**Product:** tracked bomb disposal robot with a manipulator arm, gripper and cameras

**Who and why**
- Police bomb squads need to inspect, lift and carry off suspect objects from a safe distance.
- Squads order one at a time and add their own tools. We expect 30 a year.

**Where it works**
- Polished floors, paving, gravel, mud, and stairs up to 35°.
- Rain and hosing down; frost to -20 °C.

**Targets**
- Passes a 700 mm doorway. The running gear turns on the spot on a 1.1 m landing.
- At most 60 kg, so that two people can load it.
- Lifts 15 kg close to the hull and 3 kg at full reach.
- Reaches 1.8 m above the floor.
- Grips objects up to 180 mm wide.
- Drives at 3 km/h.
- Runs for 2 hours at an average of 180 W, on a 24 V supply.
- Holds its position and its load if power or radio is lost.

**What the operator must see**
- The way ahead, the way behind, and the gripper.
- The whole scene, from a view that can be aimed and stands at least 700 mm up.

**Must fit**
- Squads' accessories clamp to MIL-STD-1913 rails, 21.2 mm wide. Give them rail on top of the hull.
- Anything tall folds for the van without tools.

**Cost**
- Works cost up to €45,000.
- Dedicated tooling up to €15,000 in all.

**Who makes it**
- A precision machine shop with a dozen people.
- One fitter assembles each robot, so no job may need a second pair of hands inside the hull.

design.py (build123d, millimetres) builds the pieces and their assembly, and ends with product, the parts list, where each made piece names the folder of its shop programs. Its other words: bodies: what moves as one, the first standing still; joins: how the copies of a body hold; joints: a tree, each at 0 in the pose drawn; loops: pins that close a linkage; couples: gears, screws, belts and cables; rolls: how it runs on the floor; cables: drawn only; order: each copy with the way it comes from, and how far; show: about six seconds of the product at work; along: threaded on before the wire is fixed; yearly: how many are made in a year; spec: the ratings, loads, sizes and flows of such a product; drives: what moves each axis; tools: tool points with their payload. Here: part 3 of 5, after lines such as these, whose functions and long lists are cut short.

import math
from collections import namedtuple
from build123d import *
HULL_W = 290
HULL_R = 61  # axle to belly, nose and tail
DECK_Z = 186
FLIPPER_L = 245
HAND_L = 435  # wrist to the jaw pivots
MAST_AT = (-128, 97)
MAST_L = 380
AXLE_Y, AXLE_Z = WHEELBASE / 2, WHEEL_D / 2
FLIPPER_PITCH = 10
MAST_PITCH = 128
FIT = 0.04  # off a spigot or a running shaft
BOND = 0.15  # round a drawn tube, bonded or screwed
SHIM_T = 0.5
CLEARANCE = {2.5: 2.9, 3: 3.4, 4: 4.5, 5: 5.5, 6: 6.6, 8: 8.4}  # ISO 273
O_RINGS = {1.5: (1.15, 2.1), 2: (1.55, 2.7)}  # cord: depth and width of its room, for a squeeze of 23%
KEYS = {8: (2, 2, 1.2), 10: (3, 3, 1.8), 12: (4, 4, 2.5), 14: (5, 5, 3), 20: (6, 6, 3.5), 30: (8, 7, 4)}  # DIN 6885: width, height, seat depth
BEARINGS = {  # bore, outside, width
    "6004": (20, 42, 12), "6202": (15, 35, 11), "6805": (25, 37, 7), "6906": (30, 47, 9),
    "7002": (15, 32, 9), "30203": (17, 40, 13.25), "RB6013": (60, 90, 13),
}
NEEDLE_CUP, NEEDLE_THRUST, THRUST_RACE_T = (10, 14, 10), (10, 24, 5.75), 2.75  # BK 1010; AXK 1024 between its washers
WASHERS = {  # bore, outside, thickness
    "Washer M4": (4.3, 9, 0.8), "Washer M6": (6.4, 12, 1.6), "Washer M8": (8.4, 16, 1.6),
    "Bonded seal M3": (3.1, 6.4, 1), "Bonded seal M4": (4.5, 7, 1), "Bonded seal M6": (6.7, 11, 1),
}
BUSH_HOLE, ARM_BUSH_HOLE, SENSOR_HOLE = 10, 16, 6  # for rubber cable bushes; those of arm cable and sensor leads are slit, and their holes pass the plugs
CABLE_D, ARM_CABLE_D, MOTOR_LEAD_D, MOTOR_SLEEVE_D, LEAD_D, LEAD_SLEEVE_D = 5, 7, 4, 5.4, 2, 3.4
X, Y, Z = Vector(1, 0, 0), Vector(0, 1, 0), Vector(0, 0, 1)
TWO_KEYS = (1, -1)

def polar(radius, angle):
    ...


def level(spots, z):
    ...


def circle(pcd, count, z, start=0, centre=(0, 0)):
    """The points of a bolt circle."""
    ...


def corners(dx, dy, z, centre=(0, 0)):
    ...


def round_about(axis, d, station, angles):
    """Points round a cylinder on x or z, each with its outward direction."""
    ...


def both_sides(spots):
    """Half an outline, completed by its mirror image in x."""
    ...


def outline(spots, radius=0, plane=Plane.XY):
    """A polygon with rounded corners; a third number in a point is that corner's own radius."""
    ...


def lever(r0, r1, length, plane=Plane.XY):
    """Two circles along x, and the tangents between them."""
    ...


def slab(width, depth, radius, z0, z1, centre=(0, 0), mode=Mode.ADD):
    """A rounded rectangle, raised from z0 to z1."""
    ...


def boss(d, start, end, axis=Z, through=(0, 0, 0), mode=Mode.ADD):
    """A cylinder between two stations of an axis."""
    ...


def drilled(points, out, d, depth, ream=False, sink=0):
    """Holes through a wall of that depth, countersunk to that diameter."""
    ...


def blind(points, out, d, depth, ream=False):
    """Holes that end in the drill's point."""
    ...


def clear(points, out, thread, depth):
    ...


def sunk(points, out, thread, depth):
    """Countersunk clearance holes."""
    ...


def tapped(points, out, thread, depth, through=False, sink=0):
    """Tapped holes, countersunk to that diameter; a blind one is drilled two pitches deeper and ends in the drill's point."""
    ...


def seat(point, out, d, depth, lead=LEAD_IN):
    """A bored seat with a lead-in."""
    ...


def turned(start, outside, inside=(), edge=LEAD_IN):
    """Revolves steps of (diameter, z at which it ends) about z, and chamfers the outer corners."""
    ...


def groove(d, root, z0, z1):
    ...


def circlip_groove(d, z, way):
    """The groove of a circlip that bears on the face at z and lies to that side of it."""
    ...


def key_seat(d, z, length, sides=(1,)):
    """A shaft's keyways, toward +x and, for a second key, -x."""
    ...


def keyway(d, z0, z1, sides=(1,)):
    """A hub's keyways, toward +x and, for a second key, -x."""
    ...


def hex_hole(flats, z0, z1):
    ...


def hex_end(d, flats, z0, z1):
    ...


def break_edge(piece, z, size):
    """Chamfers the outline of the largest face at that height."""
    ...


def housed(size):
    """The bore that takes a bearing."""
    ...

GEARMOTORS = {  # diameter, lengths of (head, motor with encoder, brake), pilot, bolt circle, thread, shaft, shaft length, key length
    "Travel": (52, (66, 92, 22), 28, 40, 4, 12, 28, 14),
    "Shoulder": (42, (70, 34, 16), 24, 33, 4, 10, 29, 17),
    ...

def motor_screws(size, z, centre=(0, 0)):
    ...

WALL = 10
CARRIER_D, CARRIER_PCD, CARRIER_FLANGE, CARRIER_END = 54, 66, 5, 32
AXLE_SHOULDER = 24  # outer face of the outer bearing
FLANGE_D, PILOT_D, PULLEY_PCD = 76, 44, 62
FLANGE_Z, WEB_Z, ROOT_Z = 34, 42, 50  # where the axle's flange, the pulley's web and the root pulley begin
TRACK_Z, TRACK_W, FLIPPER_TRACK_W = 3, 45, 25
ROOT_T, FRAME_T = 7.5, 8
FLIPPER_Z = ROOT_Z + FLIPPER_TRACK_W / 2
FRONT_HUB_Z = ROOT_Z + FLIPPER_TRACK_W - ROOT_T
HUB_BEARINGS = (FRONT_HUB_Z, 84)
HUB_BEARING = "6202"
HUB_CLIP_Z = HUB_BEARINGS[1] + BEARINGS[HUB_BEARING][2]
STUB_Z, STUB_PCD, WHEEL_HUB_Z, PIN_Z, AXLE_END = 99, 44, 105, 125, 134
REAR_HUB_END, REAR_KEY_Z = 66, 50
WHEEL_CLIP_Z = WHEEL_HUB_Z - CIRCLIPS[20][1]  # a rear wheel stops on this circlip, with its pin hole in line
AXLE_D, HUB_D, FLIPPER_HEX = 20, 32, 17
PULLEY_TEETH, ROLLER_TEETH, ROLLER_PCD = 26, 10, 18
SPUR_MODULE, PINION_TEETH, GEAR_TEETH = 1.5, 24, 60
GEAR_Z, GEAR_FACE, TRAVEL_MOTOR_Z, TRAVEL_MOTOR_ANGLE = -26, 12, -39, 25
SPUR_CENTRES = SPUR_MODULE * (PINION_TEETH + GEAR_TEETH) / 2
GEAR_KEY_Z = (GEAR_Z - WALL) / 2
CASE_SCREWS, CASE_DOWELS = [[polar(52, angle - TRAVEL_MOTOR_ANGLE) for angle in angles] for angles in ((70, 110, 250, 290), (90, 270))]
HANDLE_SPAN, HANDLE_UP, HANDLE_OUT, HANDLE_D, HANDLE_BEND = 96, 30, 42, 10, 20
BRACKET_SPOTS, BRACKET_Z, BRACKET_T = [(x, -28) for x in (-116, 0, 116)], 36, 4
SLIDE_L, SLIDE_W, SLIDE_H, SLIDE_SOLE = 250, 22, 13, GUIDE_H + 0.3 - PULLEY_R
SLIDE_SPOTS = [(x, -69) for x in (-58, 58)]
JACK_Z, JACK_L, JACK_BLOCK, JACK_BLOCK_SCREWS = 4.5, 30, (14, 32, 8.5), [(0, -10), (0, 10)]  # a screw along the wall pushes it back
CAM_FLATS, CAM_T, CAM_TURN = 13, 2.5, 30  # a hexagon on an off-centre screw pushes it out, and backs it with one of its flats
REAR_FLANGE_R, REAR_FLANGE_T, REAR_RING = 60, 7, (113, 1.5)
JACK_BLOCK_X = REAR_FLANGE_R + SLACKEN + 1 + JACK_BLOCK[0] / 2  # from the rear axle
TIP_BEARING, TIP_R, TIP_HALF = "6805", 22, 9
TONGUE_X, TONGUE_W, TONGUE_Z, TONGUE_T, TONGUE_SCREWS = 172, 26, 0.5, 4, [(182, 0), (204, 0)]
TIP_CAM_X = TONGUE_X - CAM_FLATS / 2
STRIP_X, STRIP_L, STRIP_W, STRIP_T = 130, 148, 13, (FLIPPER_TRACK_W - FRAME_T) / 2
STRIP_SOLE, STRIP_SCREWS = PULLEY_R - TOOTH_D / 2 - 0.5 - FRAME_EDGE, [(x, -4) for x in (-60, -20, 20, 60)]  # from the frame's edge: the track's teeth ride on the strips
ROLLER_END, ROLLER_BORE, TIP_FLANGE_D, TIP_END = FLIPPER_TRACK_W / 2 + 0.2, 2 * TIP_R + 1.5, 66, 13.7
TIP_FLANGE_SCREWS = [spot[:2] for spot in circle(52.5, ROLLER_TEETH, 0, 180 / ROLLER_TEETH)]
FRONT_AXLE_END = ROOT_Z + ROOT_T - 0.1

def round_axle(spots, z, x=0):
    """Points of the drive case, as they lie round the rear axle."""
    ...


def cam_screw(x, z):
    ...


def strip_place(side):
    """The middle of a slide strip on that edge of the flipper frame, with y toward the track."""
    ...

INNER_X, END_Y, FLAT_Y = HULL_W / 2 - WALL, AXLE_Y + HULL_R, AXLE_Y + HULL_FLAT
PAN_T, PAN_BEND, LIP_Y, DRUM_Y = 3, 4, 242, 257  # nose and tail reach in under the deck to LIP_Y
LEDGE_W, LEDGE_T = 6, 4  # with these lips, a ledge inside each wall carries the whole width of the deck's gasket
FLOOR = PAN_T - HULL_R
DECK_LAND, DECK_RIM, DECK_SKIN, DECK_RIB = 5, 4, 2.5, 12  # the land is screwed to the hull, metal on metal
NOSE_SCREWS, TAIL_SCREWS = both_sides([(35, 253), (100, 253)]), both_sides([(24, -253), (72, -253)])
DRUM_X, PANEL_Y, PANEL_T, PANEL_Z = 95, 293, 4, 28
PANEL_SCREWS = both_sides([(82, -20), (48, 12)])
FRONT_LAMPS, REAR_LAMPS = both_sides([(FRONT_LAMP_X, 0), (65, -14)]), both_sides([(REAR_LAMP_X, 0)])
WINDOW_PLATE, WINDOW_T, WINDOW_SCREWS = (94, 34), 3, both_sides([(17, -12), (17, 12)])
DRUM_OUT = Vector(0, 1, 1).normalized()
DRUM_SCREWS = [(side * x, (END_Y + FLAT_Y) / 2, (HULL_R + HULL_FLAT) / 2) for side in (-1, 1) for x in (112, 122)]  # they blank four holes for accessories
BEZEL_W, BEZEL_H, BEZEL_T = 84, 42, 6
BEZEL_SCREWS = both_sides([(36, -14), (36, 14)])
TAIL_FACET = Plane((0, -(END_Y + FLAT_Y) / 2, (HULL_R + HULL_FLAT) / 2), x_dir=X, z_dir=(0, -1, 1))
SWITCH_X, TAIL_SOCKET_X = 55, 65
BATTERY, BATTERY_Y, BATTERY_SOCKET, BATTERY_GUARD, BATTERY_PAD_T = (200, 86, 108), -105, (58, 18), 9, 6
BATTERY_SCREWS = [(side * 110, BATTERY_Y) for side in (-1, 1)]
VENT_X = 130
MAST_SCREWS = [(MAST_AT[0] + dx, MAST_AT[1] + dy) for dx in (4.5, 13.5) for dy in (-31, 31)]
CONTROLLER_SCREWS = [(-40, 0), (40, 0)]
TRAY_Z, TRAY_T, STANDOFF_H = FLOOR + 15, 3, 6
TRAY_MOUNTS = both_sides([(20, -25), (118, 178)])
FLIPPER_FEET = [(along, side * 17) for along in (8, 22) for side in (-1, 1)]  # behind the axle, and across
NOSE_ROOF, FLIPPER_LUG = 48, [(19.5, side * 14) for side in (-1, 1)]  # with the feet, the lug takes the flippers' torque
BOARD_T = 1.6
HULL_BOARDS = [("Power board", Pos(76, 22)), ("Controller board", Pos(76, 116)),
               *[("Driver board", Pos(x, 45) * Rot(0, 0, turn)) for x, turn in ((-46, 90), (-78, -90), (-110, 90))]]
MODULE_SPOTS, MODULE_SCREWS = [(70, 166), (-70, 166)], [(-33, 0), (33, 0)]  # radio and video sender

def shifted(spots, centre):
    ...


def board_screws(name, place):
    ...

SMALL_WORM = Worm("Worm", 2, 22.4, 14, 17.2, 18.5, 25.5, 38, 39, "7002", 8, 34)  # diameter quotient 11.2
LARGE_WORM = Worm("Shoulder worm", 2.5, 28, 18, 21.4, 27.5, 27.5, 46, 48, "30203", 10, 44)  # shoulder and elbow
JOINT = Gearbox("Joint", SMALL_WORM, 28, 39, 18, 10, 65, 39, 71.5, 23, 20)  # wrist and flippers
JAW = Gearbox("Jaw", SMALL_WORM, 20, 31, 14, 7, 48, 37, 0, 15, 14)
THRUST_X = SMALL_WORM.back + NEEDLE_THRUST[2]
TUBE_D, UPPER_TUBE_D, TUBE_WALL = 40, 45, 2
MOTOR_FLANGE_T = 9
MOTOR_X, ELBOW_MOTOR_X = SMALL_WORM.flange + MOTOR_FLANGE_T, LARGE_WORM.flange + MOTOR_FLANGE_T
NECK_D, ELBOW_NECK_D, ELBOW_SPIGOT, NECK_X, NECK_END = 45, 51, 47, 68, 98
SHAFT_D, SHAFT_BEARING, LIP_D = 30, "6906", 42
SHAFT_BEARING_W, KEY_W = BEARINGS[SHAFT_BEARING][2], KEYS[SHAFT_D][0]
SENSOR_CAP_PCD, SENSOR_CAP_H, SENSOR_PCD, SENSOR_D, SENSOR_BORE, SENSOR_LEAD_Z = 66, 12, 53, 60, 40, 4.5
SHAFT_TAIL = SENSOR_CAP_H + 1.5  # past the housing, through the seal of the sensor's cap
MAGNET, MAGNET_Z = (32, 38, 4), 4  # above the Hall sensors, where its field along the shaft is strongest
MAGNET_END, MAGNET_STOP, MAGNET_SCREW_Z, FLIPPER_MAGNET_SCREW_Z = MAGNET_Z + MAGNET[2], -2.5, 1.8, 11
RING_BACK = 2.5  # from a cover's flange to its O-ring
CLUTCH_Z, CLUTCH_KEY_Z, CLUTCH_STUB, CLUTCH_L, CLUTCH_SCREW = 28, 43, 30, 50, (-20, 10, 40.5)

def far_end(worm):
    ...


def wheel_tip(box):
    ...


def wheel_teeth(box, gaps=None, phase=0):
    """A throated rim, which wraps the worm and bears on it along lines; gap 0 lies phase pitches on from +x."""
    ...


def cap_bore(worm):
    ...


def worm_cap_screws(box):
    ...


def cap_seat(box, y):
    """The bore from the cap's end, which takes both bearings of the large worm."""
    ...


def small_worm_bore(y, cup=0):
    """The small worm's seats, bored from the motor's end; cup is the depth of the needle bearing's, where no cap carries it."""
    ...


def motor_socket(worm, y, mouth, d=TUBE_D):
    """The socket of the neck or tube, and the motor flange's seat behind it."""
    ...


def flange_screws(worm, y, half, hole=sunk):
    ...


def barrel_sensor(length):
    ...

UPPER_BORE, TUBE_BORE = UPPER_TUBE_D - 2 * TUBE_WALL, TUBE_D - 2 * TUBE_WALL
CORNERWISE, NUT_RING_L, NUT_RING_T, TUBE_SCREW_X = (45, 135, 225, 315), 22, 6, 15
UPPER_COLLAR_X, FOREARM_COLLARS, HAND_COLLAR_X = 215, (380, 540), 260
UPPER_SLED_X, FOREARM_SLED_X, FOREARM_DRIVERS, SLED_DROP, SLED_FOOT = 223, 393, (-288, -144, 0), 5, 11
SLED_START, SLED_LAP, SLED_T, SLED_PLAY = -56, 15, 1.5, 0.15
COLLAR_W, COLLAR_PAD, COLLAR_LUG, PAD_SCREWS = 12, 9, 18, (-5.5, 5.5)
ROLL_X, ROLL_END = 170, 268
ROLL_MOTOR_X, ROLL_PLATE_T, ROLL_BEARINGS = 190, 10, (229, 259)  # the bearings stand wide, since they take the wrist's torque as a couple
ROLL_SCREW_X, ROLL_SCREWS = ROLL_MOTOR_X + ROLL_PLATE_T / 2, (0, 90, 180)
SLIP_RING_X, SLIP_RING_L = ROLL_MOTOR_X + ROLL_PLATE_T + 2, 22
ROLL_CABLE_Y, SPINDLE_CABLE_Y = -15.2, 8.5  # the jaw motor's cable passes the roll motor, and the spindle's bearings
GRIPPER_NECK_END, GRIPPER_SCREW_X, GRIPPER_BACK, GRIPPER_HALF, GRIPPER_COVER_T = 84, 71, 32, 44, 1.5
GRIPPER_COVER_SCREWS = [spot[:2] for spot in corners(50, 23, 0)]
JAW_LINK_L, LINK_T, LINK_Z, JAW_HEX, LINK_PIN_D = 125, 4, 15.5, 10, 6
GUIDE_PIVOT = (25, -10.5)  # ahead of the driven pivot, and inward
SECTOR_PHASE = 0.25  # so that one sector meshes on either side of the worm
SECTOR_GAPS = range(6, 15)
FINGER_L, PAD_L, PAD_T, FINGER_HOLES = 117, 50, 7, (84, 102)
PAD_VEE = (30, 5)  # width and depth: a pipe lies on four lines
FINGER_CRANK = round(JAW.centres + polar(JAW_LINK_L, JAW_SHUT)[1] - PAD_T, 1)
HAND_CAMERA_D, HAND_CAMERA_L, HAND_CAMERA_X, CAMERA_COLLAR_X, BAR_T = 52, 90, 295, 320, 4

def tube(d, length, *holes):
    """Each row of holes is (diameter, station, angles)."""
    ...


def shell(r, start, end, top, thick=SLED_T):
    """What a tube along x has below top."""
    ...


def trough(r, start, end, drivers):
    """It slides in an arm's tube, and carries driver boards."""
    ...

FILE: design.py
def make_sled_extension():
    r = TUBE_BORE / 2 - SLED_PLAY
    with BuildPart() as piece:  # for the drivers of jaws and roll; its tongue is bonded into the forearm's sled
        trough(r, FOREARM_DRIVERS[0] + SLED_START + SLED_LAP, SLED_START, FOREARM_DRIVERS[:-1])
        shell(r, SLED_START - SLED_LAP, SLED_START, -r / 2, 2 * SLED_T + 0.1)
        shell(r - SLED_T - 0.1, SLED_START, SLED_START + SLED_LAP, -r / 2)
    return piece.part


def make_roll_housing():
    with BuildPart() as housing:
        turned(ROLL_X, [(NECK_D, ROLL_END)], [(TUBE_D + BOND, ROLL_MOTOR_X + ROLL_PLATE_T), (housed("6805"), ROLL_BEARINGS[0] + 7), (33.5, ROLL_BEARINGS[1]), (housed("6805"), ROLL_END)])
        for point, out in round_about(Z, NECK_D, ROLL_SCREW_X, ROLL_SCREWS):
            clear([point], out, 4, 3)
    return housing.part


def make_roll_motor_plate():
    with BuildPart() as plate:
        with BuildSketch():
            Circle((TUBE_BORE - BOND) / 2)
            SlotCenterPoint((0, -TUBE_BORE / 2), (0, ROLL_CABLE_Y), MOTOR_SLEEVE_D, mode=Mode.SUBTRACT)
        extrude(amount=ROLL_PLATE_T)
        break_edge(plate, 0, 0.3)
        seat((0, 0, 0), -Z, GEARMOTORS["Roll"][2], ROLL_PLATE_T, lead=0.3)
        sunk(motor_screws("Roll", ROLL_PLATE_T), Z, 3, ROLL_PLATE_T)
        for point, out in round_about(Z, TUBE_BORE - BOND, ROLL_PLATE_T / 2, ROLL_SCREWS):
            tapped([point], out, 4, 6.5)
    return plate.part


def make_roll_spindle():
    start, floor, end = SLIP_RING_X - 1, ROLL_END + 5, HAND_L - MOTOR_X
    with BuildPart() as spindle:  # the jaw motor lies in its cup
        turned(start, [(15, ROLL_BEARINGS[0] - 3.5), (25, ROLL_BEARINGS[1] + 7), (28.5, ROLL_END + 1), (TUBE_D + BOND - FIT, end)], [(0, floor), (35, end)])
        drilled([(0, 0, start)], -Z, 8, floor - start)
        circlip_groove(25, ROLL_BEARINGS[0], -1)
        keyway(8, start - 1, start + 14)
        for point, out in round_about(Z, TUBE_D + BOND - FIT, HAND_L - GRIPPER_SCREW_X, CORNERWISE):
            tapped([point], out, 3, 3, through=True)
        blind([(0, SPINDLE_CABLE_Y, floor)], Z, MOTOR_LEAD_D + 1, floor - SLIP_RING_X - SLIP_RING_L)  # it opens beside the slip ring's rotor
    return spindle.part


def make_gripper_body():
    box, back = JAW, GRIPPER_BACK
    half = [(back, GRIPPER_HALF), (-back, GRIPPER_HALF, 3), (-box.r, 20, 3)]
    ridge = [(GRIPPER_HALF, box.half), (0, NECK_D / 2 + 1, NECK_D / 2), (-GRIPPER_HALF, box.half)]
    with BuildPart() as body:
        extrude(outline([*half, *[(x, -y, *r) for x, y, *r in half[::-1]]]), box.half, both=True)
        extrude(outline([*ridge, *[(-y, -z, *r) for y, z, *r in ridge]], plane=Plane.YZ.offset(back)), box.worm.shoulder - 3 - back)  # over the worm's bearing
        boss(NECK_D, back, GRIPPER_NECK_END, X)
        with BuildSketch(Plane.XZ):  # slot for the sectors
            RectangleRounded(box.room, box.face + 1, 4.2)
        extrude(amount=GRIPPER_HALF, both=True, mode=Mode.SUBTRACT)
        cap_seat(box, 0)
        motor_socket(box.worm, 0, GRIPPER_NECK_END)
        small_worm_bore(0)
        flange_screws(box.worm, 0, NECK_D / 2, clear)
        for point, out in round_about(X, NECK_D, GRIPPER_SCREW_X, CORNERWISE):
            clear([point], out, 3, 3)
        for side in (-1, 1):
            seat((0, side * box.centres, box.half), Z, 20, 2 * box.half)
            drilled([(-GUIDE_PIVOT[0], side * (box.centres + GUIDE_PIVOT[1]), box.half)], Z, LINK_PIN_D, 2 * box.half, ream=True)
            tapped([(x, side * GRIPPER_HALF, z) for x, z in GRIPPER_COVER_SCREWS], Y * side, 3, 5.5)
    return body.part


def make_gripper_cover():
    with BuildPart() as cover:  # keeps the grease in the sectors' slot, and soil and rain out
        slab(2 * GRIPPER_BACK - 6, 2 * JAW.half, 3, 0, GRIPPER_COVER_T)
        clear(level(GRIPPER_COVER_SCREWS, GRIPPER_COVER_T), Z, 3, GRIPPER_COVER_T)
    return cover.part


def make_jaw_sector():
    first, last = [360 * (SECTOR_GAPS[k] + SECTOR_PHASE) / JAW.teeth for k in (0, -1)]
    with BuildPart() as sector:
        turned(-JAW.hub, [(wheel_tip(JAW), JAW.hub)], edge=1.2)
        for way in (-1, 1):
            seat((0, 0, way * JAW.hub), Z * way, 14, JAW.hub)
        keyway(14, -JAW.hub, JAW.hub, TWO_KEYS)
        keep = outline([polar(30, first), (-30, 30), (-30, -30), polar(30, last), (*polar(12, last), 3.5), (12, -11.5, 10), (12, 11.5, 10), (*polar(12.4, first), 3.5)])
        extrude(keep, JAW.hub, both=True, mode=Mode.INTERSECT)
        wheel_teeth(JAW, SECTOR_GAPS, SECTOR_PHASE)
    return sector.part


def make_jaw_shaft():
    end = LINK_Z + LINK_T
    with BuildPart() as shaft:
        turned(-end, [(14 - FIT, end)])
        key_seat(14, 0, JAW.key + KEYS[14][0], TWO_KEYS)
        for way in (-1, 1):
            hex_end(14, JAW_HEX, way * LINK_Z, way * end)
            tapped([(0, 0, way * end)], Z * way, 6, 8)
    return shaft.part


def make_driven_link():
    with BuildPart() as link:
        with BuildSketch():
            Circle(10.5)
            SlotCenterPoint((JAW_LINK_L / 2, 0), (JAW_LINK_L, 0), 14)
        extrude(amount=LINK_T)
        hex_hole(JAW_HEX, 0, LINK_T)
        drilled([(JAW_LINK_L, 0, LINK_T)], Z, LINK_PIN_D, LINK_T, ream=True)
    return link.part


def make_guide_link():
    with BuildPart() as link:
        with BuildSketch():
            SlotCenterPoint((JAW_LINK_L / 2, 0), (JAW_LINK_L, 0), 12)
        extrude(amount=LINK_T)
        drilled([(0, 0, LINK_T), (JAW_LINK_L, 0, LINK_T)], Z, LINK_PIN_D, LINK_T, ream=True)
    return link.part


LINK_PIN_END = LINK_Z + LINK_T + 0.1


def make_link_pin():
    with BuildPart() as pin:  # pressed in at its middle; the links run on its ends
        turned(-LINK_PIN_END, [(LINK_PIN_D - FIT, -JAW.half), (LINK_PIN_D + 0.02, JAW.half), (LINK_PIN_D - FIT, LINK_PIN_END)], edge=0.3)
        for way in (-1, 1):
            tapped([(0, 0, way * LINK_PIN_END)], Z * way, 4, 7)
    return pin.part


def make_finger():
    with BuildPart() as finger:
        extrude(outline([(-9, 9, 8), (14, 9, 10), (72, 12 - FINGER_CRANK, 12), (FINGER_L, 6 - FINGER_CRANK, 2), (FINGER_L, -FINGER_CRANK), (62, -FINGER_CRANK, 3), (-9, -6, 8)]), JAW.half, both=True)
        with BuildSketch(Plane.XZ):
            with Locations((36, 0)):
                RectangleRounded(56, 21, 6.5)
        extrude(amount=FINGER_CRANK + 1, both=True, mode=Mode.SUBTRACT)
        drilled(level([(0, 0), GUIDE_PIVOT], JAW.half), Z, LINK_PIN_D, 2 * JAW.half, ream=True)
        drilled([(x, -FINGER_CRANK, 0) for x in FINGER_HOLES], -Y, 8, 12)
    return finger.part


def make_finger_pad():
    with BuildPart() as pad:
        slab(PAD_L, 2 * JAW.half - 2, 2, 0, PAD_T)
        extrude(outline([(-PAD_VEE[0] / 2, PAD_T), (0, PAD_T - PAD_VEE[1], 3), (PAD_VEE[0] / 2, PAD_T)], plane=Plane.XZ), JAW.half, both=True, mode=Mode.SUBTRACT)
    return pad.part


def make_camera_bar():
    length = CAMERA_COLLAR_X - HAND_COLLAR_X
    with BuildPart() as bar:
        slab(length + 16, 24, 5, 0, BAR_T, (length / 2, 0))
        clear([(x, y, BAR_T) for x in (0, length) for y in PAD_SCREWS], Z, 4, BAR_T)
    return bar.part


def make_hand_camera_can():
    with BuildPart() as can:
        turned(0, [(HAND_CAMERA_D, HAND_CAMERA_L - 16), (HAND_CAMERA_D + 3, HAND_CAMERA_L)], [(0, 3), (48.5, HAND_CAMERA_L - 5), (50, HAND_CAMERA_L)])
        for back in (8, 13):  # rings round the bezel
            groove(HAND_CAMERA_D + 3, HAND_CAMERA_D + 1, HAND_CAMERA_L - back, HAND_CAMERA_L - back + 2)
        drilled([(0, 0, 0)], -Z, BUSH_HOLE, 3)
        clear(circle(32, 2, 0), -Z, 3, 3)
    return can.part


def make_hand_camera():
    with BuildPart() as camera:  # a lens in a ring of lamps
        turned(0, [(40, 60), (44, 76)], [(16, 14), (0, 72), (16, 76)])
        for x, y, z in circle(32, 10, 76):
            boss(5, z, z + 4, through=(x, y, 0))
        tapped(circle(32, 2, 0), -Z, 3, 6)
    return camera.part


# ---------------------------------------------------------------- camera mast
MAST_PIVOT_H, EYE_R, EYE_T, KNUCKLE_SEAT, KNUCKLE_END, FOOT_T, FOOT_W = 32, 20, 12, 31, 55, 8, 18
KNUCKLE_NECK, FOOT_L, MAST_CABLE, MAST_STRAPS, MAST_COLLAR_X = 25, 76, (24, 6), (190, 270), 330
INDEX_R, INDEX_D, INDEX_PITCHES = 14, 6, [MAST_PITCH - 40 * k for k in range(4)]  # a pin locks each hinge, with the mast at one of these angles
FOOT_GRIP, POST_GRIP, INDEX_SINK = 30, 25, 8  # the foot pin's balls spring out into countersinks
MAST_SWITCH_Z, MAST_MAGNET = 5, (4, 3)  # a magnet in the knuckle closes a switch in the foot while the mast stands at its working angle

MAST_SWITCH_AT, MAST_MAGNET_AT = (MAST_AT[0] + MAST_SWITCH_Z, MAST_AT[1]), polar(INDEX_R, MAST_PITCH + 90)
POST_SCREW_Z = 42  # the pan can is screwed to its knuckle, and comes off for the servo's sake
HEAD_R, PAN_NECK_D, PAN_CAN_TOP, PAN_LID_PCD, PAN_BUSH_Z = 33, 44, 113, 58, 64  # heights from the upper knuckle
SERVO_D, SERVO_L, SERVO_PCD, SERVO_OUT_PCD, SERVO_NOSE, SERVO_BACK = 44, 28, 36, 17, 6, 8
SERVO_RING, SERVO_RING_W = (26, 1.5), O_RINGS[1.5][1]  # a greased O-ring seals each servo's output
SERVO_RING_SEAT, SERVO_HOLE = SERVO_RING[0] + 2.6, SERVO_RING[0] + 0.3
HEAD_FOOT_Z, HEAD_FOOT_H, TILT_H = PAN_CAN_TOP + 4, 30, 185
UPRIGHT_T, UPRIGHT_TOP, UPRIGHT_FLOOR, UPRIGHT_BOSS, HEAD_COVER_T = 36, 62, 4, 10, 9
TILT_SEAT = UPRIGHT_FLOOR - UPRIGHT_BOSS
HEAD_COVER_SCREWS = [(x, side * y) for x, y in ((4 - TILT_H, 29), (47, 21)) for side in (-1, 1)]
HEAD_FOOT_SCREWS = [(-26, 18), (26, 18)]  # across, up
HEAD_CABLE_Z = 21
PAN_CORES, CORE_D, CORE_PCD, SHEATH_END = 6, 1.2, 3, 24  # the head's cable is stripped to its cores within this radius of the pan axis
CAN_D, CAN_L, CAN_X = 106, 140, -50
HEAD_LAMP_D, HEAD_LAMP_AT = 36, (29, 68)
SADDLE_END = HEAD_R + TILT_SEAT - SERVO_NOSE - CAN_X
LAMP_WAYS, LAMP_WAY_Z = [Vector(side * HEAD_LAMP_AT[0], HEAD_LAMP_AT[1]).normalized() for side in (-1, 1)], 20
ZOOM_SCREWS = corners(36, 44, 0)


def make_mast_foot():
    with BuildPart() as foot:
        half = [(FOOT_L / 2, 0, 0), (FOOT_L / 2, FOOT_T, 1), (EYE_R, FOOT_T, 5.5), (EYE_R, MAST_PIVOT_H + EYE_R, EYE_R - 0.5)]
        extrude(outline([*half, *[(-x, y, r) for x, y, r in half[::-1]]]), FOOT_W)
        clear([(0, MAST_PIVOT_H, FOOT_W)], Z, 8, FOOT_W)
        drilled(level(shifted([polar(INDEX_R, pitch) for pitch in INDEX_PITCHES], (0, MAST_PIVOT_H)), FOOT_W), Z, INDEX_D + 0.1, FOOT_W, sink=INDEX_SINK)
        clear([(y - MAST_AT[1], 0, x - MAST_AT[0]) for x, y in MAST_SCREWS], -Y, 5, FOOT_T)
        blind([(0, 0, MAST_SWITCH_Z)], -Y, CLEARANCE[6], MAST_PIVOT_H - INDEX_R + 4)
    return foot.part


def knuckle(index, play, bore):
    with BuildSketch() as eye:
        Circle(EYE_R - 0.5)
        Rectangle(KNUCKLE_NECK, 2 * EYE_R - 1, align=(Align.MIN, Align.CENTER))
    extrude(eye.sketch, EYE_T)
    drilled(level([polar(INDEX_R, angle) for angle in index], EYE_T), Z, INDEX_D + 0.1, EYE_T)
    boss(TUBE_D, KNUCKLE_NECK, KNUCKLE_SEAT, X)
    boss(TUBE_BORE - play, KNUCKLE_SEAT, KNUCKLE_END - 0.5, X)
    boss(bore, KNUCKLE_SEAT, KNUCKLE_END, X, mode=Mode.SUBTRACT)


def make_mast_knuckle():
    with BuildPart() as piece:
        knuckle([0, 180], BOND, 28)
        tapped([(0, 0, EYE_T)], Z, 8, EYE_T, through=True)
        blind([(*MAST_MAGNET_AT, 0)], -Z, MAST_MAGNET[0] + 0.1, MAST_MAGNET[1] + 0.2)
    return piece.part


def make_post_knuckle():
    with BuildPart() as piece:
        knuckle([90 - pitch for pitch in INDEX_PITCHES], 2 * FIT, 24)
        clear([(0, 0, EYE_T)], Z, 8, EYE_T)
        for point, out in round_about(X, TUBE_BORE, POST_SCREW_Z, CORNERWISE):
            tapped([point], out, 4, 6.5, through=True)
    return piece.part


def make_mast_switch():
    return barrel_sensor(DECK_RIB + MAST_PIVOT_H - INDEX_R + 2)


def make_mast_tube():
    return tube(TUBE_D, MAST_L - 2 * KNUCKLE_SEAT)


def make_index_pin(grip):
    with BuildPart() as pin:  # its balls are drawn released
        turned(-grip - 6, [(INDEX_D, 0), (10, 3), (7, 14), (11, 18)])
    return pin.part


def make_cable_strap():
    r, reach = TUBE_D / 2, math.hypot(*MAST_CABLE)
    with BuildPart() as strap:
        extrude(lever(r + 1.2, CABLE_D / 2 + 1.4, reach), 4, both=True)
        extrude(lever(r, CABLE_D / 2 + 0.2, reach), 4, both=True, mode=Mode.SUBTRACT)
    return strap.part


def make_clamping_lever():
    with BuildPart() as handle:
        turned(-25, [(8, 0), (14, 8), (18, 30)])
        with BuildSketch(Plane((5, 0, 22), x_dir=Y, z_dir=X)):
            RectangleRounded(13, 13, 4)
        with BuildSketch(Plane((78, 0, 44), x_dir=Y, z_dir=X)):
            RectangleRounded(15, 8, 3.5)
        loft()
    return handle.part


def make_pan_can():
    with BuildPart() as can:
        turned(KNUCKLE_SEAT, [(PAN_NECK_D, KNUCKLE_END - 2), (2 * HEAD_R, PAN_CAN_TOP)], [(TUBE_D - 2 * TUBE_WALL, KNUCKLE_END + 2), (52, PAN_CAN_TOP)])
        tapped(circle(PAN_LID_PCD, 4, PAN_CAN_TOP), Z, 3, 6)
        drilled([(0, -HEAD_R, PAN_BUSH_Z)], -Y, BUSH_HOLE, 8)
        drilled([(0, 24.2, KNUCKLE_END - 2)], -Z, 3, 4)  # drain
        for point, out in round_about(Z, PAN_NECK_D, POST_SCREW_Z, CORNERWISE):
            clear([point], out, 4, 4.5)
    return can.part


def make_pan_lid():
    with BuildPart() as lid:
        turned(-2, [(52 - FIT, 0), (2 * HEAD_R, 3)], [(SERVO_RING_SEAT, SERVO_RING_W - 2), (SERVO_HOLE, 3)], edge=0.3)
        sunk(circle(PAN_LID_PCD, 4, 3), Z, 3, 3)
        sunk(circle(SERVO_PCD, 4, 3, 45), Z, 3, 5)
    return lid.part


def make_servo_case():
    with BuildPart() as case:
        turned(-SERVO_L, [(SERVO_D, 0)], [(26.1, 0)])
        tapped(circle(SERVO_PCD, 4, 0, 45), Z, 3, 7)
    return case.part


def make_servo_output():
    with BuildPart() as output:
        turned(-SERVO_BACK, [(26, SERVO_NOSE)], [(9, SERVO_NOSE)])
        clear(circle(SERVO_OUT_PCD, 4, SERVO_NOSE, 45), Z, 3, SERVO_NOSE + SERVO_BACK)
    return output.part


def make_head_foot():
    with BuildPart() as foot:
        extrude(outline([(-HEAD_R, -HEAD_R, HEAD_R - 0.5), (HEAD_R, -HEAD_R), (HEAD_R, HEAD_R), (-HEAD_R, HEAD_R, HEAD_R - 0.5)]), HEAD_FOOT_H)
        break_edge(foot, HEAD_FOOT_H, 1)
        extrude(outline(both_sides([(21, 8), (21, HEAD_FOOT_H - 3)]), 6.5, Plane.YZ.offset(HEAD_R)), -HEAD_R - 14, mode=Mode.SUBTRACT)  # cable way
        drilled([(0, 0, 0)], -Z, 9, 8)
        tapped(circle(SERVO_OUT_PCD, 4, 0, 45), -Z, 3, 8, through=True)
        tapped([(HEAD_R, y, z) for y, z in HEAD_FOOT_SCREWS], X, 4, 9)
    return foot.part


def upright_outline():
    return outline([(-TILT_H, -HEAD_R, 2), (UPRIGHT_TOP, -HEAD_R, HEAD_R - 0.5), (UPRIGHT_TOP, HEAD_R, HEAD_R - 0.5), (-TILT_H, HEAD_R, 2)])


def upright_room(z):
    half, bottom = HEAD_R - 2.5, 2.5 - TILT_H
    return outline([(bottom, -half, 12), (48, -half, 30), (48, half, 30), (bottom, half, 12)], plane=Plane.XY.offset(z))


def make_head_upright():
    with BuildPart() as upright:  # x up from the tilt axis
        extrude(upright_outline(), UPRIGHT_T)
        slab(UPRIGHT_TOP + HEAD_R, 2 * HEAD_R, HEAD_R - 0.5, -UPRIGHT_BOSS, 0, ((UPRIGHT_TOP - HEAD_R) / 2, 0))
        break_edge(upright, -UPRIGHT_BOSS, 1)
        extrude(upright_room(UPRIGHT_FLOOR), UPRIGHT_T, mode=Mode.SUBTRACT)
        seat((0, 0, UPRIGHT_FLOOR), Z, SERVO_D + 0.2, UPRIGHT_BOSS)
        seat((0, 0, TILT_SEAT), Z, SERVO_RING_SEAT, SERVO_RING_W, lead=0)
        seat((0, 0, -UPRIGHT_BOSS), -Z, SERVO_HOLE, UPRIGHT_FLOOR)
        clear(circle(SERVO_PCD, 4, -UPRIGHT_BOSS, 45), -Z, 3, UPRIGHT_FLOOR)
        clear([(z - TILT_H, y, 0) for y, z in HEAD_FOOT_SCREWS], -Z, 4, UPRIGHT_FLOOR)
        drilled([(HEAD_CABLE_Z - TILT_H, 0, 0)], -Z, BUSH_HOLE, UPRIGHT_FLOOR)
        tapped(level(HEAD_COVER_SCREWS, UPRIGHT_T), Z, 3, 9)
    return upright.part


def make_head_cover():
    with BuildPart() as cover:
        extrude(upright_outline(), HEAD_COVER_T)
        break_edge(cover, HEAD_COVER_T, 1)
        extrude(upright_room(0), HEAD_COVER_T - 2, mode=Mode.SUBTRACT)
        clear(level(HEAD_COVER_SCREWS, HEAD_COVER_T), Z, 3, HEAD_COVER_T)
    return cover.part


def make_camera_can():
    end = CAN_L / 2
    with BuildPart() as can:
        turned(-end, [(CAN_D + 3, 8 - end), (CAN_D, end)], [(0, 3 - end), (CAN_D - 5, end - 5), (CAN_D - 3, end)])
        clear([(x, y, -end) for x, y, _ in ZOOM_SCREWS], -Z, 3, 3)
        drilled([(CAN_D / 2, 0, 0)], X, 9, 3)
        for way in LAMP_WAYS:
            drilled([tuple(Z * LAMP_WAY_Z - way * CAN_D / 2)], -way, LEAD_SLEEVE_D, 3)
    return can.part


def make_zoom_camera():
    with BuildPart() as camera:
        slab(50, 58, 4, 0, 90)
        turned(90, [(46, 126)], [(0, 122), (38, 126)])
        tapped(ZOOM_SCREWS, -Z, 3, 6)
    return camera.part


def make_camera_saddle():
    with BuildPart() as saddle:
        boss(46, CAN_D / 2 - 7, SADDLE_END)
        boss(CAN_D + 0.2, -30, 30, Y, mode=Mode.SUBTRACT)
        boss(9, 0, SADDLE_END, mode=Mode.SUBTRACT)
        drilled(circle(SERVO_OUT_PCD, 4, SADDLE_END, 45), Z, 2.3, 30)
    return saddle.part


def make_lamp_bridge():
    x, y = HEAD_LAMP_AT
    with BuildPart() as bridge:
        with BuildSketch():
            Polygon((-x - 6, 38), (x + 6, 38), (x + 6, y - 4), (-x - 6, y - 4), align=None)
            Circle(CAN_D / 2 + 0.1, mode=Mode.SUBTRACT)
            with Locations((-x, y), (x, y)):
                Circle(HEAD_LAMP_D / 2 + 0.1, mode=Mode.SUBTRACT)
        extrude(amount=40)
        for way in LAMP_WAYS:
            boss(4, 0, 70, way, Z * LAMP_WAY_Z, Mode.SUBTRACT)
    return bridge.part


def make_head_lamp():
    with BuildPart() as lamp:
        turned(-6, [(HEAD_LAMP_D, 48), (HEAD_LAMP_D + 3, 64)], [(0, 60), (32, 64)], edge=1)
    return lamp.part


# ---------------------------------------------------------------- putting it together
PLACES, BODIES, JOINS, JOINTS, COUPLES, DRIVES, LOOPS, CABLES = {}, {"hull": []}, [], [], [], [], [], []
SCREWS, RINGS, SLEDS = {}, {}, []
HERE, FLIP = Location(), Rot(180, 0, 0)
ALONG = Rot(0, 90, 0)  # lays a turned piece along x


def lift(z):
    return Pos(0, 0, z)


def facing(point, out, x_dir=None):
    return Location(Plane(point, x_dir=x_dir, z_dir=out))


def link_frame(origin, pitch):
    return facing(origin, X, (0, *polar(1, pitch)))


def numbers(vector):
    return [round(value, 4) for value in vector]


class Bench:
    """A sub-assembly: places copies in its own frame, and lists the steps in which they go in."""

    def __init__(self, frame, steps=None):
        self.frame, self.steps = frame, [] if steps is None else steps

    def at(self, place):
        """The same sub-assembly, seen from another frame."""
        return Bench(self.frame * place, self.steps)

    def aside(self, place=HERE):
        return Bench(self.frame * place)

    def point(self, *spot):
        return numbers((self.frame * Pos(*spot)).position)

    def way(self, direction):
        return numbers((self.frame * Pos(Vector(direction))).position - self.frame.position)

    def copy(self, piece, body, place=HERE, **joins):
        PLACES.setdefault(piece, []).append(self.frame * place)
        name = f"{piece}-{len(PLACES[piece])}"
        BODIES.setdefault(body, []).append(name)
        JOINS.extend([name, other, kind] for kind, other in joins.items())
        return name

    def step(self, names, way=Z, travel=60, **more):
        """way is where they come from, or a list of moves from their place outward."""
        move = {"path": [self.way(leg) for leg in way]} if isinstance(way, list) else {"from": self.way(way), "travel": travel}
        self.steps.append({"put": names, **(move if self.steps else {}), **more})

    def put(self, piece, body, place=HERE, way=Z, travel=60, **joins):
        name = self.copy(piece, body, place, **joins)
        self.step([name], way, travel)
        return name

    def take(self, name, other, way=Z, travel=100):
        first = not self.steps
        self.steps.append({"group": name, "steps": other.steps})
        self.steps.append({"put": ["@" + name]}) if first else self.step(["@" + name], way, travel)

    def screws(self, kind, d, length, body, points, out=Z, washers=(), room=2):
        """The thread lock also seals holes that are tapped through; screws that the user undoes have it as a dry patch."""
        piece = f"Tapping screw {d}x{length}" if kind == "Tapping" else f"{kind} screw M{d}x{length}, thread lock"
        SCREWS[piece] = (kind, d, length)
        for washer in washers:
            self.step([self.copy(washer, body, facing(point, out)) for point in points], out, 10)
            points = [Vector(point) + out * WASHERS[washer][2] for point in points]
        self.step([self.copy(piece, body, facing(point, out)) for point in points], out, length + room)

    def with_o_ring(self, piece, body, bore, z, cord=1.5):
        """A piece with the O-ring in its groove."""
        name = self.put(piece, body)
        self.o_ring(body, (bore - 2 * cord, cord), z)
        return name

    def with_race(self, piece, race, body, z):
        """A piece goes in with its seal's race pressed on."""
        pair = self.aside()
        name = pair.put(piece, body)
        pair.put(race, body, lift(z), -Z, press=name)
        self.take(f"{body} with its race", pair, travel=80)
        return name

    def o_ring(self, body, size, z):
        RINGS[ring := "O-ring {:g}x{:g}".format(*size)] = size
        self.steps.append({"put": [self.copy(ring, body, lift(z))], "in_place": "opened"})  # it is stretched over the spigot

    def keys(self, piece, body, shaft, z=0):
        for side in TWO_KEYS:
            self.put(piece, body, lift(z) * Rot(0, 0, 90 - 90 * side), X * side, 40, press=shaft)

    def bearing(self, size, shaft, housing, place, way=Z, travel=60):
        """shaft and housing are (body, copy): each ring is pressed to its own."""
        rings = [self.copy(f"Bearing {size} {ring} ring", body, place, press=mate) for ring, (body, mate) in (("inner", shaft), ("outer", housing))]
        self.step(rings, way, travel)

    def bush(self, body, point, out, wall, piece="Cable bush"):
        self.put(piece, body, facing(point, out, X), out, 10, glue=wall)

    def hinge(self, name, on, moves=None, span=None, at=(0, 0, 0), axis=Z, **more):
        JOINTS.append({"name": name, "type": "hinge", "on": on, "moves": moves or name, "at": self.point(*at), "axis": self.way(axis), **({"range": span} if span else {}), **more})

    def route(self, body, *points):
        """Corners of a cable that this body carries."""
        return [(body, Vector(self.point(*spot))) for spot in points]


def next_copy(piece):
    return f"{piece}-{len(PLACES.get(piece, ())) + 1}"


def gearmotor(bench, size, body, shaft_body, thick, screw):
    """Screws a gearmotor to the plate that stands on z = 0."""
    unit = [bench.copy(f"{size} gearmotor", body), bench.copy(f"{size} gearmotor shaft", shaft_body[0], Rot(0, 0, shaft_body[1]))]
    bench.step(unit, -Z, 50)
    bench.screws("Countersunk", GEARMOTORS[size][4], screw, body, motor_screws(size, thick))
    return unit


def drive(joint, unit, rated, peak, speed):
    DRIVES.append({"joint": joint, "by": unit, "rated": rated, "peak": peak, "speed": speed, "brake": True})


def flanged_motor(bench, name, size, body, y, spin, half, kind, screw):
    worm, flange, length = (LARGE_WORM, "Elbow motor flange", 16) if size == "Elbow" else (SMALL_WORM, "Motor flange", 14)
    motor = bench.aside(facing((worm.flange + MOTOR_FLANGE_T, y, 0), -X, Y))
    motor.put(flange, body)
    unit = gearmotor(motor, size, body, (f"{name} worm", -spin), MOTOR_FLANGE_T, length)
    bench.take(f"{name} motor", motor, X, 80)
    for side in (-1, 1):
        bench.screws(kind, 4, screw, body, [(worm.flange + MOTOR_FLANGE_T / 2, y, side * half)], Z * side)
    return unit


def worm_line(bench, y):
    return bench.at(facing((0, y, 0), X, Y))


def fit_worm_cap(bench, name, box, body, y, cap):
    end = bench.at(facing((-box.r, y, 0), -X, Y))
    lid = end.aside()
    cap = lid.with_o_ring(cap, body, cap_bore(box.worm), -RING_BACK)
    if box.worm is SMALL_WORM:
        lid.put("Needle bearing", body, lift(THRUST_X - box.r) * FLIP, -Z, press=cap)
    end.take(f"{name} worm cap", lid, travel=60)
    end.at(lift(3)).screws("Cap", 3, 8, body, worm_cap_screws(box))


def seat_worm(bench, name, box, body, housing, y, cap=None):
    """The bearings that the worm is screwed into."""
    size, spindle, line = box.worm, f"{name} worm", worm_line(bench, y)
    if size is LARGE_WORM:
        line.bearing(size.bearing, (spindle, next_copy(size.name)), (body, housing), lift(size.shoulder), -Z, 110)
        return
    if cap:
        fit_worm_cap(bench, name, box, body, y, cap)
    else:
        line.put("Needle bearing", body, lift(-THRUST_X), travel=110, press=housing)
    line.step([line.copy("Thrust bearing", body, lift(-THRUST_X)), line.copy("Thrust bearing race", spindle, lift(-size.back - THRUST_RACE_T))], travel=130)


def fit_worm(bench, name, box, body, housing, y, spin, cap=None):
    """The worm is screwed in through the teeth of its wheel; a shim is chosen to take up the play of its bearings."""
    size, spindle, line = box.worm, f"{name} worm", worm_line(bench, y)
    worm, way = line.copy(size.name, spindle, Rot(0, 0, spin)), -Z if size is LARGE_WORM else Z
    line.step([worm], way, 135, lead=round(math.pi * size.module, 4), at=line.point(0, 0, 0))
    if size is LARGE_WORM:
        line.bearing(size.bearing, (spindle, worm), (body, housing), lift(-far_end(size)), way)
        line.put("Shoulder worm shim", body, lift(-far_end(size) - SHIM_T), way)
        fit_worm_cap(bench, name, box, body, y, cap)
    else:
        line.bearing(size.bearing, (spindle, worm), (body, housing), lift(size.shoulder), travel=80)
        line.put("Worm shim", body, lift(far_end(size)), travel=80)
        line.put("Bore circlip 32", body, lift(far_end(size) + SHIM_T), travel=80, snap=housing)
    bench.hinge(spindle, body, at=(0, y, 0), axis=X)
    return worm


def fit_wheel(bench, name, box, piece, body, place, way=Z):
    wheel = bench.put(piece, body, place, way)
    COUPLES.append({"follows": f"{name} worm", "drive": name, "ratio": box.teeth, "between": [next_copy(box.worm.name), wheel]})


def fit_encoder(bench, box, body, moves, capped=True, lead=0):
    """Without a cap it lies in the hull, and its magnet turns with the cross shaft."""
    side = bench.at(Rot(0, 0, lead) * lift(-box.half) * FLIP)
    ring = side.aside()
    holder = ring.put("Magnet carrier" if capped else "Flipper magnet carrier", moves)
    ring.put("Encoder magnet", moves, lift(MAGNET_Z), glue=holder)
    side.take(f"{moves} magnet", ring, travel=40)
    if capped:
        side.screws("Set", 3, 4, moves, [(0, SHAFT_D / 2 + 4, MAGNET_SCREW_Z)], Y)
    side.put("Encoder board", body, travel=35)
    side.screws("Button", 2.5, 6, body, circle(SENSOR_PCD, 2, BOARD_T, 90))
    if capped:
        cap = side.put("Sensor cap", body)
        side.put("Sensor grommet", body, Pos(SENSOR_D / 2 + 2, 0, SENSOR_LEAD_Z) * ALONG, X, 10, glue=cap)
        side.screws("Button", 3, 16, body, circle(SENSOR_CAP_PCD, 4, SENSOR_CAP_H, 45))
        side.put("Lip seal 30x42x4", body, lift(SENSOR_CAP_H - 3), press=cap)


def joint_gearbox(frame, name, body, moves, turn, box, housing, wheel, shaft, cap=None):
    """The gearbox of elbow, wrist and flippers; turn is the output's angle from the motor's side."""
    bench, out, outer, spin = Bench(frame), Rot(0, 0, turn), box.hub + SHAFT_BEARING_W, turn * box.teeth
    housing = bench.put(housing, body)
    seat_worm(bench, name, box, body, housing, box.centres, cap)
    bench.bearing(SHAFT_BEARING, (moves, next_copy(shaft)), (body, housing), lift(-outer))
    fit_wheel(bench, name, box, wheel, moves, out)
    fit_worm(bench, name, box, body, housing, box.centres, spin, cap)
    lid = bench.aside()
    cover = lid.with_o_ring(f"{box.name} cover", body, box.room, box.half - RING_BACK)
    lid.bearing(SHAFT_BEARING, (moves, next_copy(shaft)), (body, cover), lift(box.hub), -Z)
    lid.put("Lip seal 35x42x4", body, lift(outer + 2.5), press=cover)
    shaft = lid.put(shaft, moves, out, travel=70)
    lid.at(out).keys(f"Key 8x7x{box.key}", moves, shaft)
    bench.take(f"{name} shaft", lid)
    bench.screws("Button", 3, 8, body, circle(box.pcd, 6, box.half + 3))
    bench.put("Circlip 30", moves, lift(-outer) * FLIP, -Z, snap=shaft)
    unit = flanged_motor(bench, name, box.name, body, box.centres, spin, box.half, "Countersunk", 12)
    if cap:
        fit_encoder(bench, box, body, moves)
        bench.put("Cable guide bush", moves, lift(-box.half - SHAFT_TAIL) * FLIP, -Z, press=shaft)
    return bench, housing, unit


ROBOT = Bench(HERE)
HULL = ROBOT.at(lift(AXLE_Z))
DECK = ROBOT.at(lift(DECK_Z))
SWITCH = HULL.at(Location(TAIL_FACET) * Pos(SWITCH_X, 0))
SIDES = {"left": -1, "right": 1}


def side_of(hand):
    return HULL.at(facing((hand * HULL_W / 2, 0, 0), X * hand, Y))


def camera_panel(bench, piece, thick, lamps, screws, length):
    panel = bench.put(piece, "hull")
    bench.screws("Button", 3, length, "hull", level(screws, thick))
    camera = bench.put("Driving camera", "hull", lift(thick), glue=panel)
    bench.put("Driving camera window", "hull", lift(thick + 1), glue=camera)
    for spot in lamps:
        bench.step([bench.copy("Driving lamp", "hull", Pos(*spot, thick), glue=panel), bench.copy("Driving lamp lens", "hull", Pos(*spot, thick))])


def build_hull():
    pan = HULL.put("Hull pan", "hull")
    for spot in TAIL_SCREWS:
        HULL.put("Clinch nut", "hull", Pos(*spot, -FLOOR) * FLIP, -Z, 20, press=pan)  # the sheet flows into its undercut
    nose = HULL.put("Nose", "hull", way=Y, weld=pan)
    for name, hand in SIDES.items():
        wall = side_of(hand).put(f"{name.title()} wall", "hull", weld=pan)
        JOINS.append([wall, nose, "weld"])
    for name, hand in SIDES.items():
        side_of(hand).put("Vent membrane", "hull", Pos(VENT_X, 0, -3) * FLIP, -Z, glue=f"{name.title()} wall-1")
    HULL.screws("Button", 3, 6, "hull", DRUM_SCREWS, DRUM_OUT)
    front = HULL.at(facing((0, PANEL_Y, PANEL_Z), Y, -X))
    camera_panel(front, "Front panel", PANEL_T, FRONT_LAMPS, PANEL_SCREWS, 8)
    front.put("Window plate", "hull", lift(PANEL_T))
    front.screws("Button", 3, 6, "hull", level(WINDOW_SCREWS, PANEL_T + WINDOW_T))
    tail = HULL.at(facing((0, -END_Y, 0), -Y, X))
    camera_panel(tail, "Rear bezel", BEZEL_T, REAR_LAMPS, BEZEL_SCREWS, 10)
    tail.put("Panel socket", "hull", Pos(TAIL_SOCKET_X, 0))
    tail.put("Panel nut M12", "hull", Pos(TAIL_SOCKET_X, 0, -PAN_T) * FLIP, -Z, 80)
    tail.put("Socket cap", "hull", Pos(TAIL_SOCKET_X, 0))
    SWITCH.put("Main switch", "hull")
    SWITCH.put("Panel nut M16", "hull", lift(-PAN_T) * FLIP, -Z, 70)
    for hand in SIDES.values():
        side = side_of(hand)
        side.put("Handle", "hull", Pos(0, hand * HANDLE_UP))
        side.screws("Button", 6, 20, "hull", [(way * HANDLE_SPAN / 2, hand * HANDLE_UP, -WALL) for way in (-1, 1)], -Z, ["Bonded seal M6"], LEDGE_W + 2)


def axle_unit(bench, body, end, bearing, seal):
    unit, width = bench.aside(), BEARINGS[bearing][2]
    axle = next_copy(f"{end} axle")
    if end == "Front":
        housing = unit.with_o_ring("Front carrier", "hull", CARRIER_D, -WALL / 2)
    else:
        housing = unit.put("Rear carrier", "hull")
        unit.o_ring("hull", REAR_RING, O_RINGS[REAR_RING[1]][0] / 2)
        for spot in round_axle(CASE_DOWELS, -WALL - 4):
            unit.put("Dowel 4x20", "hull", Pos(spot), -Z, 20, press=housing)
    unit.bearing(bearing, (body, axle), ("hull", housing), lift(-WALL), -Z)
    unit.bearing(bearing, (body, axle), ("hull", housing), lift(AXLE_SHOULDER - width))
    unit.put(seal, "hull", lift(AXLE_SHOULDER + 0.5), press=housing)
    bench.take(f"{body} carrier", unit)
    if end == "Front":
        bench.screws("Cap", 4, 14, "hull", circle(CARRIER_PCD, 4, CARRIER_FLANGE, 45))
        bench.with_race("Front axle", "Axle seal race", body, AXLE_SHOULDER)
    else:
        bench.put("Rear axle", body, travel=80)
    return axle


def build_travel_drive(name, hand):
    body, rear = f"{name} drive", side_of(hand).at(Pos(-AXLE_Y, 0))
    axle = axle_unit(rear, body, "Rear", "6004", "Lip seal 25x42x7")
    rear.put("Key 6x6x14", body, lift(GEAR_KEY_Z), [X * 20, Z * -10], press=axle)
    gear = rear.put("Drive gear", body, way=[Z * -24, X * 80, Y * 130 * hand])
    rear.put("Circlip 20", body, lift(GEAR_Z) * FLIP, -Z, 20, snap=axle)
    block = rear.at(Pos(JACK_BLOCK_X, 0))
    block.put("Tension block", "hull")
    block.screws("Countersunk", 4, 14, "hull", level(JACK_BLOCK_SCREWS, JACK_BLOCK[2]))
    rear.hinge(body, "hull", axis=Z * -hand)
    return gear


def fit_travel_motor(name, hand, gear):
    body, rotor = f"{name} drive", f"{name} pinion"
    rear = side_of(hand).at(Pos(-AXLE_Y, 0))
    spin = TRAVEL_MOTOR_ANGLE * GEAR_TEETH / PINION_TEETH + 180 / PINION_TEETH
    case = rear.aside(Rot(0, 0, TRAVEL_MOTOR_ANGLE))
    case.put("Drive case", "hull")
    unit = gearmotor(case.at(Pos(SPUR_CENTRES, 0, TRAVEL_MOTOR_Z)), "Travel", "hull", (rotor, spin), 5, 12)
    pinion = case.put("Drive pinion", rotor, Pos(SPUR_CENTRES, 0) * Rot(0, 0, spin), glue=unit[1])
    case.hinge(rotor, "hull", at=(SPUR_CENTRES, 0, 0), axis=Z * -hand)
    rear.take(f"{name} travel motor", case, [Z * -23, X * 150, Y * 150 * hand])
    rear.screws("Cap", 4, 25, "hull", round_axle(CASE_SCREWS, REAR_FLANGE_T), Z, ["Bonded seal M4"])  # with a dry patch: left just snug until the track is tensioned
    COUPLES.append({"follows": rotor, "drive": body, "ratio": -GEAR_TEETH / PINION_TEETH, "between": [pinion, gear]})
    drive(body, unit, 20, 45, 480)


FLIPPER_BOX = link_frame((0, AXLE_Y, AXLE_Z), 180)


def build_flipper_drive():
    turn = FLIPPER_PITCH - 180
    bench, _, unit = joint_gearbox(FLIPPER_BOX, "flippers", "hull", "flippers", turn, JOINT, "Flipper housing", "Worm wheel", "Clutch sleeve")
    out = bench.at(Rot(0, 0, turn))
    out.keys("Key 8x7x20", "flippers", "Clutch sleeve-1", CLUTCH_KEY_Z)
    clutch = out.put("Slip clutch", "flippers", lift(CLUTCH_Z))
    fit_encoder(bench, JOINT, "hull", "flippers", capped=False)
    HULL.put("Flipper shim", "hull", Pos(0, AXLE_Y, FLOOR) * Rot(0, 0, -90), travel=130)
    ROBOT.take("flipper gearbox", bench, [Y * -50, Z * 150])
    HULL.screws("Button", 4, 10, "hull", [(x, AXLE_Y - along, -HULL_R) for along, x in FLIPPER_FEET], -Z, ["Bonded seal M4"])
    for name, hand in SIDES.items():
        front, body = side_of(hand).at(Pos(AXLE_Y, 0)), f"{name} front pulley"
        axle = axle_unit(front, body, "Front", "6906", "Lip seal 35x47x7")
        front.put("Circlip 30", body, lift(-WALL) * FLIP, -Z, 20, snap=axle)
        front.put("Cross shaft bush", body, lift(FRONT_AXLE_END - 25), press=axle)
        front.hinge(body, "hull", axis=Z * -hand)
    shaft = ROBOT.at(link_frame((0, AXLE_Y, AXLE_Z), FLIPPER_PITCH))
    shaft.put("Cross shaft", "flippers", travel=480, clamp=clutch)
    shaft.at(lift(CLUTCH_Z)).screws("Cap", 8, 30, "flippers", [CLUTCH_SCREW], Y)
    ROBOT.at(FLIPPER_BOX * lift(-JOINT.half) * FLIP).screws("Set", 3, 6, "flippers", [(0, (AXLE_D - FIT) / 2 + 6, FLIPPER_MAGNET_SCREW_Z)], Y)
    lug = [(x, AXLE_Y + ahead) for ahead, x in FLIPPER_LUG]
    HULL.step([HULL.copy("Lug shim", "hull", Pos(*spot, NOSE_ROOF - SHIM_T)) for spot in lug], -Y, 20)
    HULL.screws("Countersunk", 5, 22, "hull", level(lug, HULL_R))
    for k, (name, hand) in enumerate(SIDES.items(), 1):
        side_of(hand).put("Lip seal 20x26x4", f"{name} front pulley", Pos(AXLE_Y, 0, FRONT_AXLE_END - 4), press=f"Front axle-{k}")
    shaft.hinge("flippers", "hull", span=[-50 - FLIPPER_PITCH, 180 - FLIPPER_PITCH])
    drive("flippers", unit, 78, 110, 20)


TRAY = HULL.at(lift(TRAY_Z + TRAY_T))


def build_electronics():
    for spot in TRAY_MOUNTS:
        HULL.put("Tray damper", "hull", Pos(*spot, FLOOR), travel=20)
    HULL.screws("Button", 4, 8, "hull", level(TRAY_MOUNTS, -HULL_R), -Z, ["Bonded seal M4", "Washer M4"])
    tray = TRAY.aside()
    tray.put("Board tray", "hull", lift(-TRAY_T))
    for piece, place in HULL_BOARDS:
        spots = board_screws(piece, place)
        tray.step([tray.copy("Standoff", "hull", Pos(*spot)) for spot in spots])
        tray.put(piece, "hull", place * lift(STANDOFF_H))
        tray.screws("Button", 3, 6, "hull", level(spots, STANDOFF_H + BOARD_T))
    for piece, centre in zip(("Radio", "Video sender"), MODULE_SPOTS):
        tray.put(piece, "hull", Pos(*centre))
        tray.screws("Button", 3, 6, "hull", level(shifted(MODULE_SCREWS, centre), 3))
    TRAY.take("board tray", tray, travel=130)
    TRAY.screws("Button", 4, 6, "hull", level(TRAY_MOUNTS, 0))
    for hand in SIDES.values():
        pad = side_of(hand).at(lift(-WALL) * FLIP)
        pad.put("Traction controller", "hull", way=[Y * -3 * hand, Z * (LEDGE_W + 0.5), Y * -90 * hand])
        pad.screws("Button", 3, 8, "hull", level(CONTROLLER_SCREWS, 3), room=LEDGE_W)
    HULL.put("Battery tray", "hull", Pos(0, BATTERY_Y, FLOOR), [Y * 2, Z * 130])
    HULL.screws("Tapping", 2.9, 13, "hull", level(BATTERY_SCREWS, -HULL_R), -Z, ["Bonded seal M3"])


def belt_couple(follows, leads, pulleys, belt):
    COUPLES.append({"follows": follows, "drive": leads, "between": pulleys, "belt": belt})


def lay_track(bench, name, body):
    """The endless track, with the cords that it is vulcanised round, is laid on its pulleys."""
    cords = bench.copy(f"{name} cords", body)
    belt = bench.copy(f"{name} track", body, overmould=cords)
    bench.steps += [{"put": [copy], "in_place": "wound"} for copy in (cords, belt)]
    return belt

def build_tracks(name, hand):
    side = side_of(hand)
    rear, front = side.at(Pos(-AXLE_Y, 0)), side.at(Pos(AXLE_Y, 0))
    driven, idler, roller, wheel = [f"{name} {part}" for part in ("drive", "front pulley", "tip roller", "front wheel")]
    upright = side.at(Rot(0, 0, 90 - 90 * hand))
    for spot in BRACKET_SPOTS:
        upright.put("Bracket spacer", "hull", Pos(*spot))
    upright.put("Slide bracket", "hull", lift(BRACKET_Z))
    upright.screws("Cap", 4, 50, "hull", level(BRACKET_SPOTS, BRACKET_Z + BRACKET_T), Z, ["Washer M4"])
    upright.put("Track slide", "hull", lift(BRACKET_Z - SLIDE_W), -Y, 20)
    upright.screws("Cap", 4, 16, "hull", level(SLIDE_SPOTS, BRACKET_Z + BRACKET_T))

    axle = next(copy for copy in BODIES[driven] if copy.startswith("Rear axle"))
    rear.put("Key 6x6x22", driven, lift(REAR_KEY_Z), X, 20, press=axle)
    rear.put("Rear hub", driven, travel=110)
    rear.put("Wheel spacer", driven, travel=80)
    rear.put("Circlip 20", driven, lift(WHEEL_CLIP_Z), snap=axle)
    sprocket, pulley = rear.copy("Track pulley", driven), front.copy("Track pulley", idler, Rot(0, 0, 90))
    loop = rear.aside(lift(TRACK_Z + TRACK_W / 2))
    loop.step([sprocket, pulley])
    belt = lay_track(loop, "Main", "hull")
    side.take(f"{name} track", loop, travel=140)
    rear.screws("Countersunk", 4, 16, driven, circle(PULLEY_PCD, 4, ROOT_Z))
    rear.screws("Cap", 5, JACK_L, "hull", [(REAR_FLANGE_R + JACK_L, 0, JACK_Z)], X)  # tensions the track; the carrier is then clamped through the pulley's web
    belt_couple(idler, driven, [pulley, sprocket], belt)
    inner = front.put("Root pulley", idler, lift(ROOT_Z))
    front.screws("Countersunk", 4, 22, idler, circle(PULLEY_PCD, 4, ROOT_Z + ROOT_T))
    front.put("Thrust washer", "flippers", lift(ROOT_Z + ROOT_T + 0.2))

    flipper = front.aside(Rot(0, 0, hand * FLIPPER_PITCH) * lift(FLIPPER_Z))
    flipper.put("Flipper frame", "flippers")
    tip = flipper.at(Pos(FLIPPER_L, 0) * Rot(0, 0, 180 / ROLLER_TEETH))
    for face in [flipper.at(strip_place(-hand) * turn * lift(FRAME_T / 2)) for turn in (HERE, Rot(0, 180, 0))]:
        face.put("Flipper strip", "flippers")
        face.screws("Countersunk", 3, 12, "flippers", level(STRIP_SCREWS, STRIP_T))
    slider = flipper.put("Tip carrier", "flippers")
    flipper.put("Tension cam", "flippers", Pos(TIP_CAM_X, 0, TONGUE_Z) * Rot(0, 0, CAM_TURN))
    flipper.screws("Button", 4, 8, "flippers", cam_screw(TIP_CAM_X, TONGUE_Z + CAM_T))
    flipper.screws("Button", 4, 10, "flippers", level(TONGUE_SCREWS, TONGUE_Z + TONGUE_T), Z, ["Washer M4"])
    for half in (tip.at(FLIP), tip):
        half.bearing(TIP_BEARING, (roller, next_copy("Tip spindle")), ("flippers", slider), lift(TIP_HALF - SHIM_T - BEARINGS[TIP_BEARING][2]))
    tip.put("Tip spindle", roller)
    halves = []
    for half in (tip.at(FLIP), tip):
        half.put("Tip shim", roller, lift(TIP_HALF - SHIM_T))
        disc = half.aside()
        disc.put("Tip flange", roller)
        halves.append(disc.put("Tip roller", roller, way=-Z))
        disc.screws("Countersunk", 3, 8, roller, level(TIP_FLANGE_SCREWS, TIP_END))
        half.take(f"{roller} half {len(halves)}", disc, travel=40)
        half.screws("Countersunk", 3, 10, roller, circle(ROLLER_PCD, 6, TIP_END))
    tip.hinge(roller, "flippers", axis=Z * -hand)
    front.take(f"{name} flipper", flipper)
    belt = lay_track(Bench(flipper.frame, side.steps), "Flipper", "flippers")  # with the tip roller's outer half off

    front.put("Shim ring", "flippers", lift(FRONT_HUB_Z - 1))  # chosen to leave 0.2 of play at the thrust washer
    unit = front.aside()
    hub = unit.put("Front hub", wheel)
    for z, way in zip(HUB_BEARINGS, (-Z, Z)):
        unit.bearing(HUB_BEARING, ("flippers", "Cross shaft-1"), (wheel, hub), lift(z), way)
    outer = unit.put("Root pulley", wheel, lift(FRONT_HUB_Z + ROOT_T) * FLIP, -Z)
    unit.screws("Countersunk", 4, 12, wheel, circle(PULLEY_PCD, 4, FRONT_HUB_Z), -Z)
    front.take(f"{name} front hub", unit)
    front.put("Circlip 15", "flippers", lift(HUB_CLIP_Z), snap="Cross shaft-1")
    front.put("Stub axle", wheel)
    front.screws("Countersunk", 4, 12, wheel, circle(STUB_PCD, 4, WHEEL_HUB_Z, 45))
    front.hinge(wheel, "flippers", at=(0, 0, STUB_Z), axis=Z * -hand)
    belt_couple(roller, idler, [halves[0], inner], belt)
    belt_couple(wheel, roller, [outer, halves[1]], belt)
